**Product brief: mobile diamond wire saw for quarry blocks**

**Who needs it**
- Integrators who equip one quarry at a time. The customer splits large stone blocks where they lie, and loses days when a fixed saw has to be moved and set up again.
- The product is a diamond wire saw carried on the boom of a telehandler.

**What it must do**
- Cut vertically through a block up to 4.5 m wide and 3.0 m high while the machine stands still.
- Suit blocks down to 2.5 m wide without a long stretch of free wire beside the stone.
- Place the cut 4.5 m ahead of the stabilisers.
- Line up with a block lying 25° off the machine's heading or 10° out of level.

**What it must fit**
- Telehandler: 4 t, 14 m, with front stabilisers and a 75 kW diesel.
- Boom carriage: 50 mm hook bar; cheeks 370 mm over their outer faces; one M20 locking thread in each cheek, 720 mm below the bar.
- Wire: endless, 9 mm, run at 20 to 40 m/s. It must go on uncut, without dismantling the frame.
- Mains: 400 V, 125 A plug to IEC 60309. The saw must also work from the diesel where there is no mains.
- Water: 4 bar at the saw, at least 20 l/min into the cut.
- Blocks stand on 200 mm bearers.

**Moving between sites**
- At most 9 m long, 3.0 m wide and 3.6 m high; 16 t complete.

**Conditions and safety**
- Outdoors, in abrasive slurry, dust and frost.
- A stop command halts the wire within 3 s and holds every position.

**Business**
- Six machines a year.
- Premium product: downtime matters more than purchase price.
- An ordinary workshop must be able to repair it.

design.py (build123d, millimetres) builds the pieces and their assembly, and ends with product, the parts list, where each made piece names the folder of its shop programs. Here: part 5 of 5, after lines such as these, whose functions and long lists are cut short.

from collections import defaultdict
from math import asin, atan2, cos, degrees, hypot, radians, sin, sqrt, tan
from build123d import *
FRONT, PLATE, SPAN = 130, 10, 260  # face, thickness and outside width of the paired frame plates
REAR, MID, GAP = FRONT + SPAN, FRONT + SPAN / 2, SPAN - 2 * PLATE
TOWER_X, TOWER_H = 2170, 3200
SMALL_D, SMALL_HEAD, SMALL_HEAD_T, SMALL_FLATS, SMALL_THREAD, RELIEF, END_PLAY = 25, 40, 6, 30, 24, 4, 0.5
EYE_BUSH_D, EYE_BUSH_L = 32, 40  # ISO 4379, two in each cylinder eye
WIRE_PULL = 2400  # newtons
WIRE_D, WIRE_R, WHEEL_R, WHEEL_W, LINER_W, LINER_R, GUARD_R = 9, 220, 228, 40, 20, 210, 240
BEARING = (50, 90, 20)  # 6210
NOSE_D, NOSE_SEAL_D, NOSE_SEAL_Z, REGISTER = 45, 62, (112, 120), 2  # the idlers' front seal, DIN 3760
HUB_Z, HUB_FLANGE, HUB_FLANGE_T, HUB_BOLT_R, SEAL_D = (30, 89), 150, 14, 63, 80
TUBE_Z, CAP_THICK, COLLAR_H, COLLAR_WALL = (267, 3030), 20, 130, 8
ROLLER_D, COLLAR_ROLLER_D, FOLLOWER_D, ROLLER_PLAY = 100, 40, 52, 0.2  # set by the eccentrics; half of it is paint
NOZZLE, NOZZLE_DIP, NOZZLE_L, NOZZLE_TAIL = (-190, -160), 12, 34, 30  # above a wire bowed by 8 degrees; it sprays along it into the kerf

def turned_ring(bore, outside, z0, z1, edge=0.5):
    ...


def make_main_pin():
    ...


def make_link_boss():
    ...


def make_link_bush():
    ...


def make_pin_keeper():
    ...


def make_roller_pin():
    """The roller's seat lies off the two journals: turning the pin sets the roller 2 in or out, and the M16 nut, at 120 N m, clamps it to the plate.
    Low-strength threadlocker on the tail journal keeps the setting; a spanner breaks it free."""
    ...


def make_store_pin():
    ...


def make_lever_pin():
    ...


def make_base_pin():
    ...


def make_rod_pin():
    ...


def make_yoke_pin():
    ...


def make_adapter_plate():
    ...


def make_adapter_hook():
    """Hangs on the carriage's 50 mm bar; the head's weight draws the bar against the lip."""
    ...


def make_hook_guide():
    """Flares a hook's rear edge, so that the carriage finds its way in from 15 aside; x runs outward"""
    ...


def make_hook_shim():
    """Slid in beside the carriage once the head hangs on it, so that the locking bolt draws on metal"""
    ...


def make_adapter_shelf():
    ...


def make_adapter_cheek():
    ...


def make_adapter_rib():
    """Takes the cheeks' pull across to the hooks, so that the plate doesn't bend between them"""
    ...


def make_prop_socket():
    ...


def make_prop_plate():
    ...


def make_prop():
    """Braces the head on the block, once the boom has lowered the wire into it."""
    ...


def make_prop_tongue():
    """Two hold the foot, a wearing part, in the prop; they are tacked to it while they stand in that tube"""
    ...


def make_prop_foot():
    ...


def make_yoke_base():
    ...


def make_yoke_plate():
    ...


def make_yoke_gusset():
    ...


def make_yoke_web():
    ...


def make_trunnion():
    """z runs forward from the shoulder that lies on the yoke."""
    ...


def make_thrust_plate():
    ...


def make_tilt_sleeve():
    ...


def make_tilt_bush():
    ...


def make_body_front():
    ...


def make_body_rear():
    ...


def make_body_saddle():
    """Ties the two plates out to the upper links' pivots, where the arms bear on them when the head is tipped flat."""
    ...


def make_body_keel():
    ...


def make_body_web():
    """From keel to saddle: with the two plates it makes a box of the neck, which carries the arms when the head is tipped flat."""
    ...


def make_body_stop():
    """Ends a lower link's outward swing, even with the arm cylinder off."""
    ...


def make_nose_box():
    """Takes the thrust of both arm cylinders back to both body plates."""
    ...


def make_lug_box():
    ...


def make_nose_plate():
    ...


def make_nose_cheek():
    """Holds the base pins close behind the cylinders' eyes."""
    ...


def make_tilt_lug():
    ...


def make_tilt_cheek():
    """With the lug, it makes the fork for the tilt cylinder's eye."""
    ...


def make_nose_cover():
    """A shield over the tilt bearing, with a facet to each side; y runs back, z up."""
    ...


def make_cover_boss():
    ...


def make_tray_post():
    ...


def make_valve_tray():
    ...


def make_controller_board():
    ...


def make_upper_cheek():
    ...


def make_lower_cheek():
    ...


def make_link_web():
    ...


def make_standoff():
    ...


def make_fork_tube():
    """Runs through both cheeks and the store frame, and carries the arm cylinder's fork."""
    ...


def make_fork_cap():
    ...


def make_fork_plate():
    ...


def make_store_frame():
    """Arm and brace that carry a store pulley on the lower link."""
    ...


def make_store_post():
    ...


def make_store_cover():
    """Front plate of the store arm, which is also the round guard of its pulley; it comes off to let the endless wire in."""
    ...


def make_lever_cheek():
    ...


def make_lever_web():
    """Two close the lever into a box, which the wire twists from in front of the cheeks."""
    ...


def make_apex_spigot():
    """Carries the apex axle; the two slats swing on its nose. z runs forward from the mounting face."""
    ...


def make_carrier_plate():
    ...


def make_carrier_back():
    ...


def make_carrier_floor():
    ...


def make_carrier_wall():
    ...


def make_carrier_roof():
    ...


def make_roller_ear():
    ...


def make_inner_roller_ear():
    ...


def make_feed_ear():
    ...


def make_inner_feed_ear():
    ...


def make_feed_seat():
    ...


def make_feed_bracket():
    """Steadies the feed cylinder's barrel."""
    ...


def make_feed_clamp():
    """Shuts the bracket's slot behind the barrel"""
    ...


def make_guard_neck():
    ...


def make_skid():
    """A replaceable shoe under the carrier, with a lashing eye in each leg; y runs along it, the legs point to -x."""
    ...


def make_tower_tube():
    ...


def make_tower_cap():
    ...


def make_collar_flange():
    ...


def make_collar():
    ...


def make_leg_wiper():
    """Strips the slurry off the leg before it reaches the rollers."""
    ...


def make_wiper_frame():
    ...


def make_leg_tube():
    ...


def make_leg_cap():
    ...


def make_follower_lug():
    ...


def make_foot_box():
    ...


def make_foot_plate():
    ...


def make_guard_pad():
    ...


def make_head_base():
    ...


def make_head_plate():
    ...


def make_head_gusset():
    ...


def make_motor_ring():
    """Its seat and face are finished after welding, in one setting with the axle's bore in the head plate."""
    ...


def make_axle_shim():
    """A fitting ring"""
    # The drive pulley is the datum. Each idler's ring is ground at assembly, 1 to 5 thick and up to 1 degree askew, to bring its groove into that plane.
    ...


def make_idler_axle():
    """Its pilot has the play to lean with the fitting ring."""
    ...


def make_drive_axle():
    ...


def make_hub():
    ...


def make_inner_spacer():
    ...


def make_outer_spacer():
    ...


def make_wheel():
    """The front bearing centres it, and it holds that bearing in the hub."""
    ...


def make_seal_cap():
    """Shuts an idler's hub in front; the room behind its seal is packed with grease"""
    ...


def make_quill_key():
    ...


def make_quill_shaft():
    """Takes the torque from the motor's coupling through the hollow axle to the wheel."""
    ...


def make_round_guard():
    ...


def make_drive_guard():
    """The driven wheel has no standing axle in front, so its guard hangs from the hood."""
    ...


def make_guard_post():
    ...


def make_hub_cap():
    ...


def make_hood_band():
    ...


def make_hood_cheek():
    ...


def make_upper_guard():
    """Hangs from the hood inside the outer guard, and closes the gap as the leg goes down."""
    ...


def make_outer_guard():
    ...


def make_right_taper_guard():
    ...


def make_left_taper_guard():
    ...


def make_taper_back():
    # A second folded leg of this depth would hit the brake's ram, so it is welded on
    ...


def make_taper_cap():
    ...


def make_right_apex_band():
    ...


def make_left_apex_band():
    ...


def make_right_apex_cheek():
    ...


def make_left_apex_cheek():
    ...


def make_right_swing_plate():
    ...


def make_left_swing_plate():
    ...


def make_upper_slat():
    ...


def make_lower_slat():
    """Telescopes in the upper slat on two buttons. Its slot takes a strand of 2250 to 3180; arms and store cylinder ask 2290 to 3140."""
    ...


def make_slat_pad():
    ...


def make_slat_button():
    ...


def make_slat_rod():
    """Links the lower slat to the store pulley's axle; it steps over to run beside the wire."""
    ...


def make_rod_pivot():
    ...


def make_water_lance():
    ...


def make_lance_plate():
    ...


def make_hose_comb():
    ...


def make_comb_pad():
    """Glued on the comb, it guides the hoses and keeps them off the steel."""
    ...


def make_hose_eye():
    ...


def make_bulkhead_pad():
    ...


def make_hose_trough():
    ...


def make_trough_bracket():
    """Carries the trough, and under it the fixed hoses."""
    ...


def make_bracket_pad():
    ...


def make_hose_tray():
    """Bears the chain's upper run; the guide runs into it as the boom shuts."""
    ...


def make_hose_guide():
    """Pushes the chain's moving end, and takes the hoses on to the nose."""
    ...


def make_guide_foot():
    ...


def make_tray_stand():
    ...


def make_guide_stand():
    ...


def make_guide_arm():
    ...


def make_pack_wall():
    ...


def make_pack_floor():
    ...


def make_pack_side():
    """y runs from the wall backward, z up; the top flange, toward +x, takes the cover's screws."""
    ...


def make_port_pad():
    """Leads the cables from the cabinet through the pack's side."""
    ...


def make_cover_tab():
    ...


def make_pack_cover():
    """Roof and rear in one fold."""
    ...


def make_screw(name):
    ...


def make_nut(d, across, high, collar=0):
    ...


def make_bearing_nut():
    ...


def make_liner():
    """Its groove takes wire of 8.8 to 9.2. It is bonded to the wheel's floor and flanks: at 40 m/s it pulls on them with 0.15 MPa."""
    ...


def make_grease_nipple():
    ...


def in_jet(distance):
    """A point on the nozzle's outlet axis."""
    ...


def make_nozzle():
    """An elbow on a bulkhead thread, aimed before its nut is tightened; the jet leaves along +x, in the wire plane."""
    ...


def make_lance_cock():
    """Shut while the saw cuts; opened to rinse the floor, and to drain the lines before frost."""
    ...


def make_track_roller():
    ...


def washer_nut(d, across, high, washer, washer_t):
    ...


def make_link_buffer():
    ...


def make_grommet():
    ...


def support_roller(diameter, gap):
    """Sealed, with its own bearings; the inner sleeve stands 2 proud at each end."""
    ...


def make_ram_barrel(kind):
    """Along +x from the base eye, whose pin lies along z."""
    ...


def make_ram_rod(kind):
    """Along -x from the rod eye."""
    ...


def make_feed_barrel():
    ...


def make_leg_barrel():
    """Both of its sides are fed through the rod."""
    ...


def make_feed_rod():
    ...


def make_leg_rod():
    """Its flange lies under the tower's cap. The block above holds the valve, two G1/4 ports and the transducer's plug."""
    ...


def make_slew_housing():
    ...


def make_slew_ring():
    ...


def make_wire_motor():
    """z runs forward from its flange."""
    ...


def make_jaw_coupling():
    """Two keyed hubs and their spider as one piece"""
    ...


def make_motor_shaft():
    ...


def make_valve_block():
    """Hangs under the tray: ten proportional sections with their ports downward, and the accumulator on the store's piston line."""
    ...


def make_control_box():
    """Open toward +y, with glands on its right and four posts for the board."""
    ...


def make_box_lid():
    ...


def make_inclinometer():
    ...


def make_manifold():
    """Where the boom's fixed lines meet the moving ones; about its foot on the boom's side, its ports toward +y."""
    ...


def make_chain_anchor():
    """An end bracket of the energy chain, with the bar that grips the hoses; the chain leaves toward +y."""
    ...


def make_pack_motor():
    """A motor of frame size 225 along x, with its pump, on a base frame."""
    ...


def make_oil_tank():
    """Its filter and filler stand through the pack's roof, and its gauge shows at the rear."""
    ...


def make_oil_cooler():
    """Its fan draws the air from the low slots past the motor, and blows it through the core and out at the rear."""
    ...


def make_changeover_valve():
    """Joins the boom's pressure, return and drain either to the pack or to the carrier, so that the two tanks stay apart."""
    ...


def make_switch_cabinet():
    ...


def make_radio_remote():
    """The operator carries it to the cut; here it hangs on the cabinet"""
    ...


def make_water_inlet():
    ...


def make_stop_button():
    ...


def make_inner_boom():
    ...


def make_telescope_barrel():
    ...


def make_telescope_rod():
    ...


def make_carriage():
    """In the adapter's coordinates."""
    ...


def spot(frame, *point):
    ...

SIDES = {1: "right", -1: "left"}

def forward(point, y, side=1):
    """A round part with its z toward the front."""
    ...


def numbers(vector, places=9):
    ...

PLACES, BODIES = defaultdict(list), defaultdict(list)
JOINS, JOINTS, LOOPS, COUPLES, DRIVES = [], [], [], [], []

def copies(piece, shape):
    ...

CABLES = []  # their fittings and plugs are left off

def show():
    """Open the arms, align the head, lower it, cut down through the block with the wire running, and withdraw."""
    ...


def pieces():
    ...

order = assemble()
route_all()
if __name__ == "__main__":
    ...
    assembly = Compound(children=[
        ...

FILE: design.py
        *copies("Inner boom", make_inner_boom()),  # Inner boom
        *copies("Carriage", make_carriage()),  # Carriage
        *copies("Lift barrel", make_ram_barrel("Lift")),  # Lift barrel
        *copies("Lift rod", make_ram_rod("Lift")),  # Lift rod
        *copies("Telescope rod", make_telescope_rod()),  # Telescope rod
        *copies("Telescope barrel", make_telescope_barrel()),  # Telescope barrel
        *copies("Tip barrel", make_ram_barrel("Tip")),  # Tip barrel
        *copies("Tip rod", make_ram_rod("Tip")),  # Tip rod
        *copies("Pack floor", make_pack_floor()),  # Pack floor
        *copies("Pack wall", make_pack_wall()),  # Pack wall
        *copies("Pack side", make_pack_side()),  # Pack side
        *copies("Bulkhead pad", make_bulkhead_pad()),  # Bulkhead pad
        *copies("Cover tab", make_cover_tab()),  # Cover tab
        *copies("Port pad", make_port_pad()),  # Port pad
        *copies("Water inlet", make_water_inlet()),  # Water inlet
        *copies("Nut M24", make_nut(24, 36, 21.5)),  # Nut M24
        *copies("Pack motor", make_pack_motor()),  # Pack motor
        *copies("Locknut M16", make_nut(16, 24, 14.8, 4.8)),  # Locknut M16
        *copies("Oil tank", make_oil_tank()),  # Oil tank
        *copies("Oil cooler", make_oil_cooler()),  # Oil cooler
        *copies("Changeover valve", make_changeover_valve()),  # Changeover valve
        *copies("Pack cover", make_pack_cover()),  # Pack cover
        *copies("Switch cabinet", make_switch_cabinet()),  # Switch cabinet
        *copies("Stop button", make_stop_button()),  # Stop button
        *copies("Radio remote", make_radio_remote()),  # Radio remote
        *copies("Hose trough", make_hose_trough()),  # Hose trough
        *copies("Trough bracket", make_trough_bracket()),  # Trough bracket
        *copies("Bracket pad", make_bracket_pad()),  # Bracket pad
        *copies("Chain anchor", make_chain_anchor()),  # Chain anchor
        *copies("Manifold", make_manifold()),  # Manifold
        *copies("Guide foot", make_guide_foot()),  # Guide foot
        *copies("Tray stand", make_tray_stand()),  # Tray stand
        *copies("Hose tray", make_hose_tray()),  # Hose tray
        *copies("Guide stand", make_guide_stand()),  # Guide stand
        *copies("Guide arm", make_guide_arm()),  # Guide arm
        *copies("Hose guide", make_hose_guide()),  # Hose guide
        *copies("Adapter plate", make_adapter_plate()),  # Adapter plate
        *copies("Adapter shelf", make_adapter_shelf()),  # Adapter shelf
        *copies("Adapter cheek", make_adapter_cheek()),  # Adapter cheek
        *copies("Adapter rib", make_adapter_rib()),  # Adapter rib
        *copies("Adapter hook", make_adapter_hook()),  # Adapter hook
        *copies("Hook guide", make_hook_guide()),  # Hook guide
        *copies("Hook shim", make_hook_shim()),  # Hook shim
        *copies("Prop socket", make_prop_socket()),  # Prop socket
        *copies("Prop plate", make_prop_plate()),  # Prop plate
        *copies("Prop", make_prop()),  # Prop
        *copies("Prop foot", make_prop_foot()),  # Prop foot
        *copies("Prop tongue", make_prop_tongue()),  # Prop tongue
        *copies("Locknut M12", make_nut(12, 18, 10.8, 3.6)),  # Locknut M12
        *copies("Slew housing", make_slew_housing()),  # Slew housing
        *copies("Slew ring", make_slew_ring()),  # Slew ring
        *copies("Yoke base", make_yoke_base()),  # Yoke base
        *copies("Yoke plate", make_yoke_plate()),  # Yoke plate
        *copies("Trunnion", make_trunnion()),  # Trunnion
        *copies("Yoke gusset", make_yoke_gusset()),  # Yoke gusset
        *copies("Yoke web", make_yoke_web()),  # Yoke web
        *copies("Body rear", make_body_rear()),  # Body rear
        *copies("Body saddle", make_body_saddle()),  # Body saddle
        *copies("Body keel", make_body_keel()),  # Body keel
        *copies("Body web", make_body_web()),  # Body web
        *copies("Body stop", make_body_stop()),  # Body stop
        *copies("Body front", make_body_front()),  # Body front
        *copies("Tilt sleeve", make_tilt_sleeve()),  # Tilt sleeve
        *copies("Grease nipple", make_grease_nipple()),  # Grease nipple
        *copies("Nose box", make_nose_box()),  # Nose box
        *copies("Nose cheek", make_nose_cheek()),  # Nose cheek
        *copies("Nose plate", make_nose_plate()),  # Nose plate
        *copies("Cover boss", make_cover_boss()),  # Cover boss
        *copies("Lug box", make_lug_box()),  # Lug box
        *copies("Tilt cheek", make_tilt_cheek()),  # Tilt cheek
        *copies("Tilt lug", make_tilt_lug()),  # Tilt lug
        *copies("Tray post", make_tray_post()),  # Tray post
        *copies("Valve tray", make_valve_tray()),  # Valve tray
        *copies("Tilt bush", make_tilt_bush()),  # Tilt bush
        *copies("Thrust plate", make_thrust_plate()),  # Thrust plate
        *copies("Nose cover", make_nose_cover()),  # Nose cover
        *copies("Tilt barrel", make_ram_barrel("Tilt")),  # Tilt barrel
        *copies("Tilt rod", make_ram_rod("Tilt")),  # Tilt rod
        *copies("Base pin", make_base_pin()),  # Base pin
        *copies("Pin keeper", make_pin_keeper()),  # Pin keeper
        *copies("Rod keeper", make_pin_keeper()),  # Rod keeper
        *copies("Eye bush", turned_ring(SMALL_D + 0.04, EYE_BUSH_D + 0.04, -EYE_BUSH_L, 0)),  # Eye bush
        *copies("Locknut M20", make_nut(20, 30, 17, 6)),  # Locknut M20
        *copies("Yoke pin", make_yoke_pin()),  # Yoke pin
        *copies("Control box", make_control_box()),  # Control box
        *copies("Controller board", make_controller_board()),  # Controller board
        *copies("Box lid", make_box_lid()),  # Box lid
        *copies("Valve block", make_valve_block()),  # Valve block
        *copies("Inclinometer", make_inclinometer()),  # Inclinometer
        *copies("Lever cheek", make_lever_cheek()),  # Lever cheek
        *copies("Lever web", make_lever_web()),  # Lever web
        *copies("Apex spigot", make_apex_spigot()),  # Apex spigot
        *copies("Link boss", make_link_boss()),  # Link boss
        *copies("Link bush", make_link_bush()),  # Link bush
        *copies("Main pin", make_main_pin()),  # Main pin
        *copies("Store barrel", make_ram_barrel("Store")),  # Store barrel
        *copies("Store rod", make_ram_rod("Store")),  # Store rod
        *copies("Roller pin", make_roller_pin()),  # Roller pin
        *copies("Roller nut", washer_nut(16, 24, 15, 34, 3)),  # Roller nut
        *copies("Store pin", make_store_pin()),  # Store pin
        *copies("Lever pin", make_lever_pin()),  # Lever pin
        *copies("Upper cheek", make_upper_cheek()),  # Upper cheek
        *copies("Link web", make_link_web()),  # Link web
        *copies("Link buffer", make_link_buffer()),  # Link buffer
        *copies("Hose comb", make_hose_comb()),  # Hose comb
        *copies("Comb pad", make_comb_pad()),  # Comb pad
        *copies("Lower cheek", make_lower_cheek()),  # Lower cheek
        *copies("Standoff", make_standoff()),  # Standoff
        *copies("Fork tube", make_fork_tube()),  # Fork tube
        *copies("Fork cap", make_fork_cap()),  # Fork cap
        *copies("Store frame", make_store_frame()),  # Store frame
        *copies("Fork plate", make_fork_plate()),  # Fork plate
        *copies("Store post", make_store_post()),  # Store post
        *copies("Carrier plate", make_carrier_plate()),  # Carrier plate
        *copies("Carrier back", make_carrier_back()),  # Carrier back
        *copies("Carrier floor", make_carrier_floor()),  # Carrier floor
        *copies("Carrier roof", make_carrier_roof()),  # Carrier roof
        *copies("Carrier wall", make_carrier_wall()),  # Carrier wall
        *copies("Roller ear", make_roller_ear()),  # Roller ear
        *copies("Feed ear", make_feed_ear()),  # Feed ear
        *copies("Inner roller ear", make_inner_roller_ear()),  # Inner roller ear
        *copies("Inner feed ear", make_inner_feed_ear()),  # Inner feed ear
        *copies("Feed seat", make_feed_seat()),  # Feed seat
        *copies("Feed bracket", make_feed_bracket()),  # Feed bracket
        *copies("Feed clamp", make_feed_clamp()),  # Feed clamp
        *copies("Guard neck", make_guard_neck()),  # Guard neck
        *copies("Guide roller", support_roller(ROLLER_D, GAP)),  # Guide roller
        *copies("Skid", make_skid()),  # Skid
        *copies("Feed barrel", make_feed_barrel()),  # Feed barrel
        *copies("Feed rod", make_feed_rod()),  # Feed rod
        *copies("Leg barrel", make_leg_barrel()),  # Leg barrel
        *copies("Leg rod", make_leg_rod()),  # Leg rod
        *copies("Leg tube", make_leg_tube()),  # Leg tube
        *copies("Leg cap", make_leg_cap()),  # Leg cap
        *copies("Follower lug", make_follower_lug()),  # Follower lug
        *copies("Foot box", make_foot_box()),  # Foot box
        *copies("Foot plate", make_foot_plate()),  # Foot plate
        *copies("Guard pad", make_guard_pad()),  # Guard pad
        *copies("Nozzle", make_nozzle()),  # Nozzle
        *copies("Nut M16", make_nut(16, 24, 14.8)),  # Nut M16
        *copies("Track roller", make_track_roller()),  # Track roller
        *copies("Track roller nut", washer_nut(20, 30, 16, 37, 4)),  # Track roller nut
        *copies("Tower tube", make_tower_tube()),  # Tower tube
        *copies("Tower cap", make_tower_cap()),  # Tower cap
        *copies("Collar flange", make_collar_flange()),  # Collar flange
        *copies("Collar", make_collar()),  # Collar
        *copies("Leg wiper", make_leg_wiper()),  # Leg wiper
        *copies("Wiper frame", make_wiper_frame()),  # Wiper frame
        *copies("Locknut M24", make_nut(24, 36, 20, 7)),  # Locknut M24
        *copies("Collar roller", support_roller(COLLAR_ROLLER_D, SPAN - 2 * COLLAR_WALL)),  # Collar roller
        *copies("Head base", make_head_base()),  # Head base
        *copies("Head plate", make_head_plate()),  # Head plate
        *copies("Head gusset", make_head_gusset()),  # Head gusset
        *copies("Idler axle", make_idler_axle()),  # Idler axle
        *copies("Axle shim", make_axle_shim()),  # Axle shim
        *copies("Hub", make_hub()),  # Hub
        *copies("Shaft seal", turned_ring(60, SEAL_D, HUB_Z[0] + 2, HUB_Z[0] + 10)),  # Shaft seal
        *copies("Bearing outer", turned_ring(70.2, BEARING[1], 0, BEARING[2], 1)),  # Bearing outer
        *copies("Bearing inner", turned_ring(BEARING[0], 70, 0, BEARING[2], 1)),  # Bearing inner
        *copies("Outer spacer", make_outer_spacer()),  # Outer spacer
        *copies("Inner spacer", make_inner_spacer()),  # Inner spacer
        *copies("Bearing nut", make_bearing_nut()),  # Bearing nut
        *copies("Wheel", make_wheel()),  # Wheel
        *copies("Liner", make_liner()),  # Liner
        *copies("Seal cap", make_seal_cap()),  # Seal cap
        *copies("Nose seal", turned_ring(NOSE_D, NOSE_SEAL_D, *NOSE_SEAL_Z)),  # Nose seal
        *copies("Round guard", make_round_guard()),  # Round guard
        *copies("Hub cap", make_hub_cap()),  # Hub cap
        *copies("Hood band", make_hood_band()),  # Hood band
        *copies("Upper guard", make_upper_guard()),  # Upper guard
        *copies("Hood cheek", make_hood_cheek()),  # Hood cheek
        *copies("Outer guard", make_outer_guard()),  # Outer guard
        *copies("Hose eye", make_hose_eye()),  # Hose eye
        *copies("Grommet", make_grommet()),  # Grommet
        *copies("Arm barrel", make_ram_barrel("Arm")),  # Arm barrel
        *copies("Arm rod", make_ram_rod("Arm")),  # Arm rod
        *copies("Rod pin", make_rod_pin()),  # Rod pin
        *copies("Store cover", make_store_cover()),  # Store cover
        *copies("Rod pivot", make_rod_pivot()),  # Rod pivot
        *copies("Right taper guard", make_right_taper_guard()),  # Right taper guard
        *copies("Taper back", make_taper_back()),  # Taper back
        *copies("Weld nut M10", make_nut(10, 17, 8)),  # Weld nut M10
        *copies("Taper cap", make_taper_cap()),  # Taper cap
        *copies("Motor ring", make_motor_ring()),  # Motor ring
        *copies("Drive axle", make_drive_axle()),  # Drive axle
        *copies("Quill shaft", make_quill_shaft()),  # Quill shaft
        *copies("Quill key", make_quill_key()),  # Quill key
        *copies("Jaw coupling", make_jaw_coupling()),  # Jaw coupling
        *copies("Wire motor", make_wire_motor()),  # Wire motor
        *copies("Motor shaft", make_motor_shaft()),  # Motor shaft
        *copies("Guard post", make_guard_post()),  # Guard post
        *copies("Drive guard", make_drive_guard()),  # Drive guard
        *copies("Lance plate", make_lance_plate()),  # Lance plate
        *copies("Water lance", make_water_lance()),  # Water lance
        *copies("Lance cock", make_lance_cock()),  # Lance cock
        *copies("Left taper guard", make_left_taper_guard()),  # Left taper guard
        *copies("Left apex band", make_left_apex_band()),  # Left apex band
        *copies("Upper slat", make_upper_slat()),  # Upper slat
        *copies("Left swing plate", make_left_swing_plate()),  # Left swing plate
        *copies("Left apex cheek", make_left_apex_cheek()),  # Left apex cheek
        *copies("Lower slat", make_lower_slat()),  # Lower slat
        *copies("Slat rod", make_slat_rod()),  # Slat rod
        *copies("Slat pad", make_slat_pad()),  # Slat pad
        *copies("Slat button", make_slat_button()),  # Slat button
        *copies("Right apex band", make_right_apex_band()),  # Right apex band
        *copies("Right swing plate", make_right_swing_plate()),  # Right swing plate
        *copies("Right apex cheek", make_right_apex_cheek()),  # Right apex cheek
        *copies("Large washer M12", turned_ring(13, 37, 0, 3, 0.2)),  # Large washer M12
        *copies("Bolt M20x45", make_screw("Bolt M20x45")),  # Bolt M20x45
        *copies("Bolt M16x55", make_screw("Bolt M16x55")),  # Bolt M16x55
        *copies("Bolt M12x25", make_screw("Bolt M12x25")),  # Bolt M12x25
        *copies("Button screw M6x10", make_screw("Button screw M6x10")),  # Button screw M6x10
        *copies("Button screw M8x12", make_screw("Button screw M8x12")),  # Button screw M8x12
        *copies("Socket screw M10x20", make_screw("Socket screw M10x20")),  # Socket screw M10x20
        *copies("Bolt M16x40", make_screw("Bolt M16x40")),  # Bolt M16x40
        *copies("Button screw M8x16", make_screw("Button screw M8x16")),  # Button screw M8x16
        *copies("Socket screw M8x16", make_screw("Socket screw M8x16")),  # Socket screw M8x16
        *copies("Socket screw M3x6", make_screw("Socket screw M3x6")),  # Socket screw M3x6
        *copies("Socket screw M6x25", make_screw("Socket screw M6x25")),  # Socket screw M6x25
        *copies("Button screw M8x20", make_screw("Button screw M8x20")),  # Button screw M8x20
        *copies("Bolt M10x16", make_screw("Bolt M10x16")),  # Bolt M10x16
        *copies("Socket screw M8x25", make_screw("Socket screw M8x25")),  # Socket screw M8x25
        *copies("Socket screw M12x25", make_screw("Socket screw M12x25")),  # Socket screw M12x25
        *copies("Socket screw M10x25", make_screw("Socket screw M10x25")),  # Socket screw M10x25
        *copies("Countersunk screw M12x30", make_screw("Countersunk screw M12x30")),  # Countersunk screw M12x30
        *copies("Bolt M16x30", make_screw("Bolt M16x30")),  # Bolt M16x30
        *copies("Socket screw M10x35", make_screw("Socket screw M10x35")),  # Socket screw M10x35
        *copies("Socket screw M12x35", make_screw("Socket screw M12x35")),  # Socket screw M12x35
        *copies("Socket screw M12x55", make_screw("Socket screw M12x55")),  # Socket screw M12x55
        *copies("Socket screw M10x40", make_screw("Socket screw M10x40")),  # Socket screw M10x40
        *copies("Socket screw M12x30", make_screw("Socket screw M12x30")),  # Socket screw M12x30
        *copies("Bolt M12x120", make_screw("Bolt M12x120")),  # Bolt M12x120
        *copies("Button screw M4x16", make_screw("Button screw M4x16")),  # Button screw M4x16
    ])

    product = {
        "name": "Mobile diamond wire saw on a telehandler",
        "yearly": 6,
        "pieces": pieces(),
        "bodies": dict(BODIES),
        "joins": JOINS,
        "joints": JOINTS,
        "loops": LOOPS,
        "couples": COUPLES,
        "drives": DRIVES,

        # Oil: tank > pump, 100 l/min > changeover valve > boom hoses > enabling valve > one section for each drive > changeover valve > cooler >
        # filter > tank. At rest the changeover valve joins the boom to the carrier's rear couplers, for work on diesel; its coil is on while the pack runs.
        # The wire motor gives its rated torque at 230 bar: 82 l/min at 250 bar ask 39 kW of the pack's 45. The cooler sheds the 12 kW of losses at 30 K.
        # Relief valves hold the head's cylinders to 160 bar, 210 at peak.
        # The store cylinder's lock valve is held open at work: its piston side then lies open to the accumulator, so the lever gives when the wire bows or snags. The
        # controller sets that pressure by the arm and lever angles, 132 bar narrow to 93 wide, for 2.4 kN on the wire; a broken wire lets it run to its cushion.
        # It moves both arms alike, and the two feed stages of a side alike, which keeps the loop's length; at 20 % over tension it stops the feed.
        # Water: claw coupling > boom hose > water valve > a nozzle at each lower pulley, 12 l/min each at 4 bar, and the lance's cock.
        # The telehandler's load limiter stops lift and telescope short of tipping. Screws without a locknut are set with threadlocker.
        # Electrics. Every actuator on the head is hydraulic.
        # 400 V, 125 A: inlet on the switch cabinet > main switch, residual-current breaker, fuses, soft starter and contactor > 28 mm cable, 4 x 25 mm2
        # > pack motor, 45 kW, 82 A; second contactor > 10 mm cable > cooler fan, 1 A.
        # Earth: a core of each of those cables, and a 16 mm2 strap from the cabinet to a screw of its own in the pack's floor.
        # 12 V, 25 A: the carrier's battery socket > 22 mm cable > converter in the cabinet, which gives the 24 V on diesel.
        # 24 V, 10 A: supply or converter in the cabinet > safety relay > 14 mm cable with the CAN pair > board J1, fused at 5 A. From the same rail and bus,
        # an 8 mm cable to the pump's controller, 1 A, which holds 20 bar over the valve block's load pressure, and one to the tank's level and temperature
        # sensor, 0.05 A, and on to the changeover valve's coil, 1.2 A.
        # 5 V, 1 A and 3.3 V, 0.1 A: regulators on the board, for the microcontroller and the CAN transceiver. Its LED is for service, with the lid off.
        # Valve block: ten proportional sections and the load-pressure transducer on CAN, 2 A, from J2; enabling valve, 0.7 A, from J6; water valve, 0.35 A,
        # from J7; one 10 mm cable.
        # Sensors, each on CAN with an 8 mm cable, 0.05 A: inclinometer, swivel encoder, tilt stroke, and store stroke and pressure on J3; arm, feed and leg
        # transducers on J4 (right) and J5 (left); the wire motor's speed pickup is looped on from the left leg's transducer.
        # The telehandler's cylinders, steering and wheels come piped and wired. A 14 mm cable joins the cabinet to its remote interface: CAN, by which the
        # controller commands and reads lift, telescope and tip, and the two channels of the stop loop.
        # Stop buttons on the cabinet, in the cab and on the operator's remote work the safety relay, as does loss of radio. It opens both contactors, the 24 V
        # rail and the telehandler's stop input, which ends all of its moves and sets its brakes. The enabling valve dumps the oil, the holding valves lock
        # the pose, and the motor's brake valve stops the wire in 2 s while the accumulator keeps it taut. After 3 s the relay's delayed contact cuts
        # the current of the store cylinder's lock valve, 1 A, which then shuts. That contact is fed ahead of the 24 V rail; two cores of the head's
        # supply cable lead from it to the control box, and are joined there to two of the store cylinder's cable.
        "cables": CABLES,
        "order": order,
        # The head lifts nothing: each lower pulley bears half of the feed force.
        "tools": [{"on": f"Foot plate-{n}", "at": numbers(forward((TOWER_X, -WIRE_R), 0, side).position), "payload_kg": 35}
            for n, side in enumerate(SIDES, 1)],
        "show": show(),
        "spec": {
            "grams": 14_000_000,
            # The wire's pull on the top and lower pulleys, at 2.4 kN a strand.
            "loads": [{"on": f"Wheel-{n}", "newtons": 2 * WIRE_PULL, "way": [0, 0, -1]} for n in (1, 4)]
                     + [{"on": f"Wheel-{n}", "newtons": round(WIRE_PULL * sqrt(2)), "way": [-side, 0, 1]} for n, side in zip((2, 5), SIDES)],
            "flows": [{"of": "water", "bar": 4, "bore": 3.5, "in": numbers(spot(nozzle, 0, 0, 3 - NOZZLE_TAIL), 1),
                       "out": numbers(spot(nozzle, *in_jet(NOZZLE_L - 3)), 1)} for nozzle in PLACES["Nozzle"]],
        },
    }
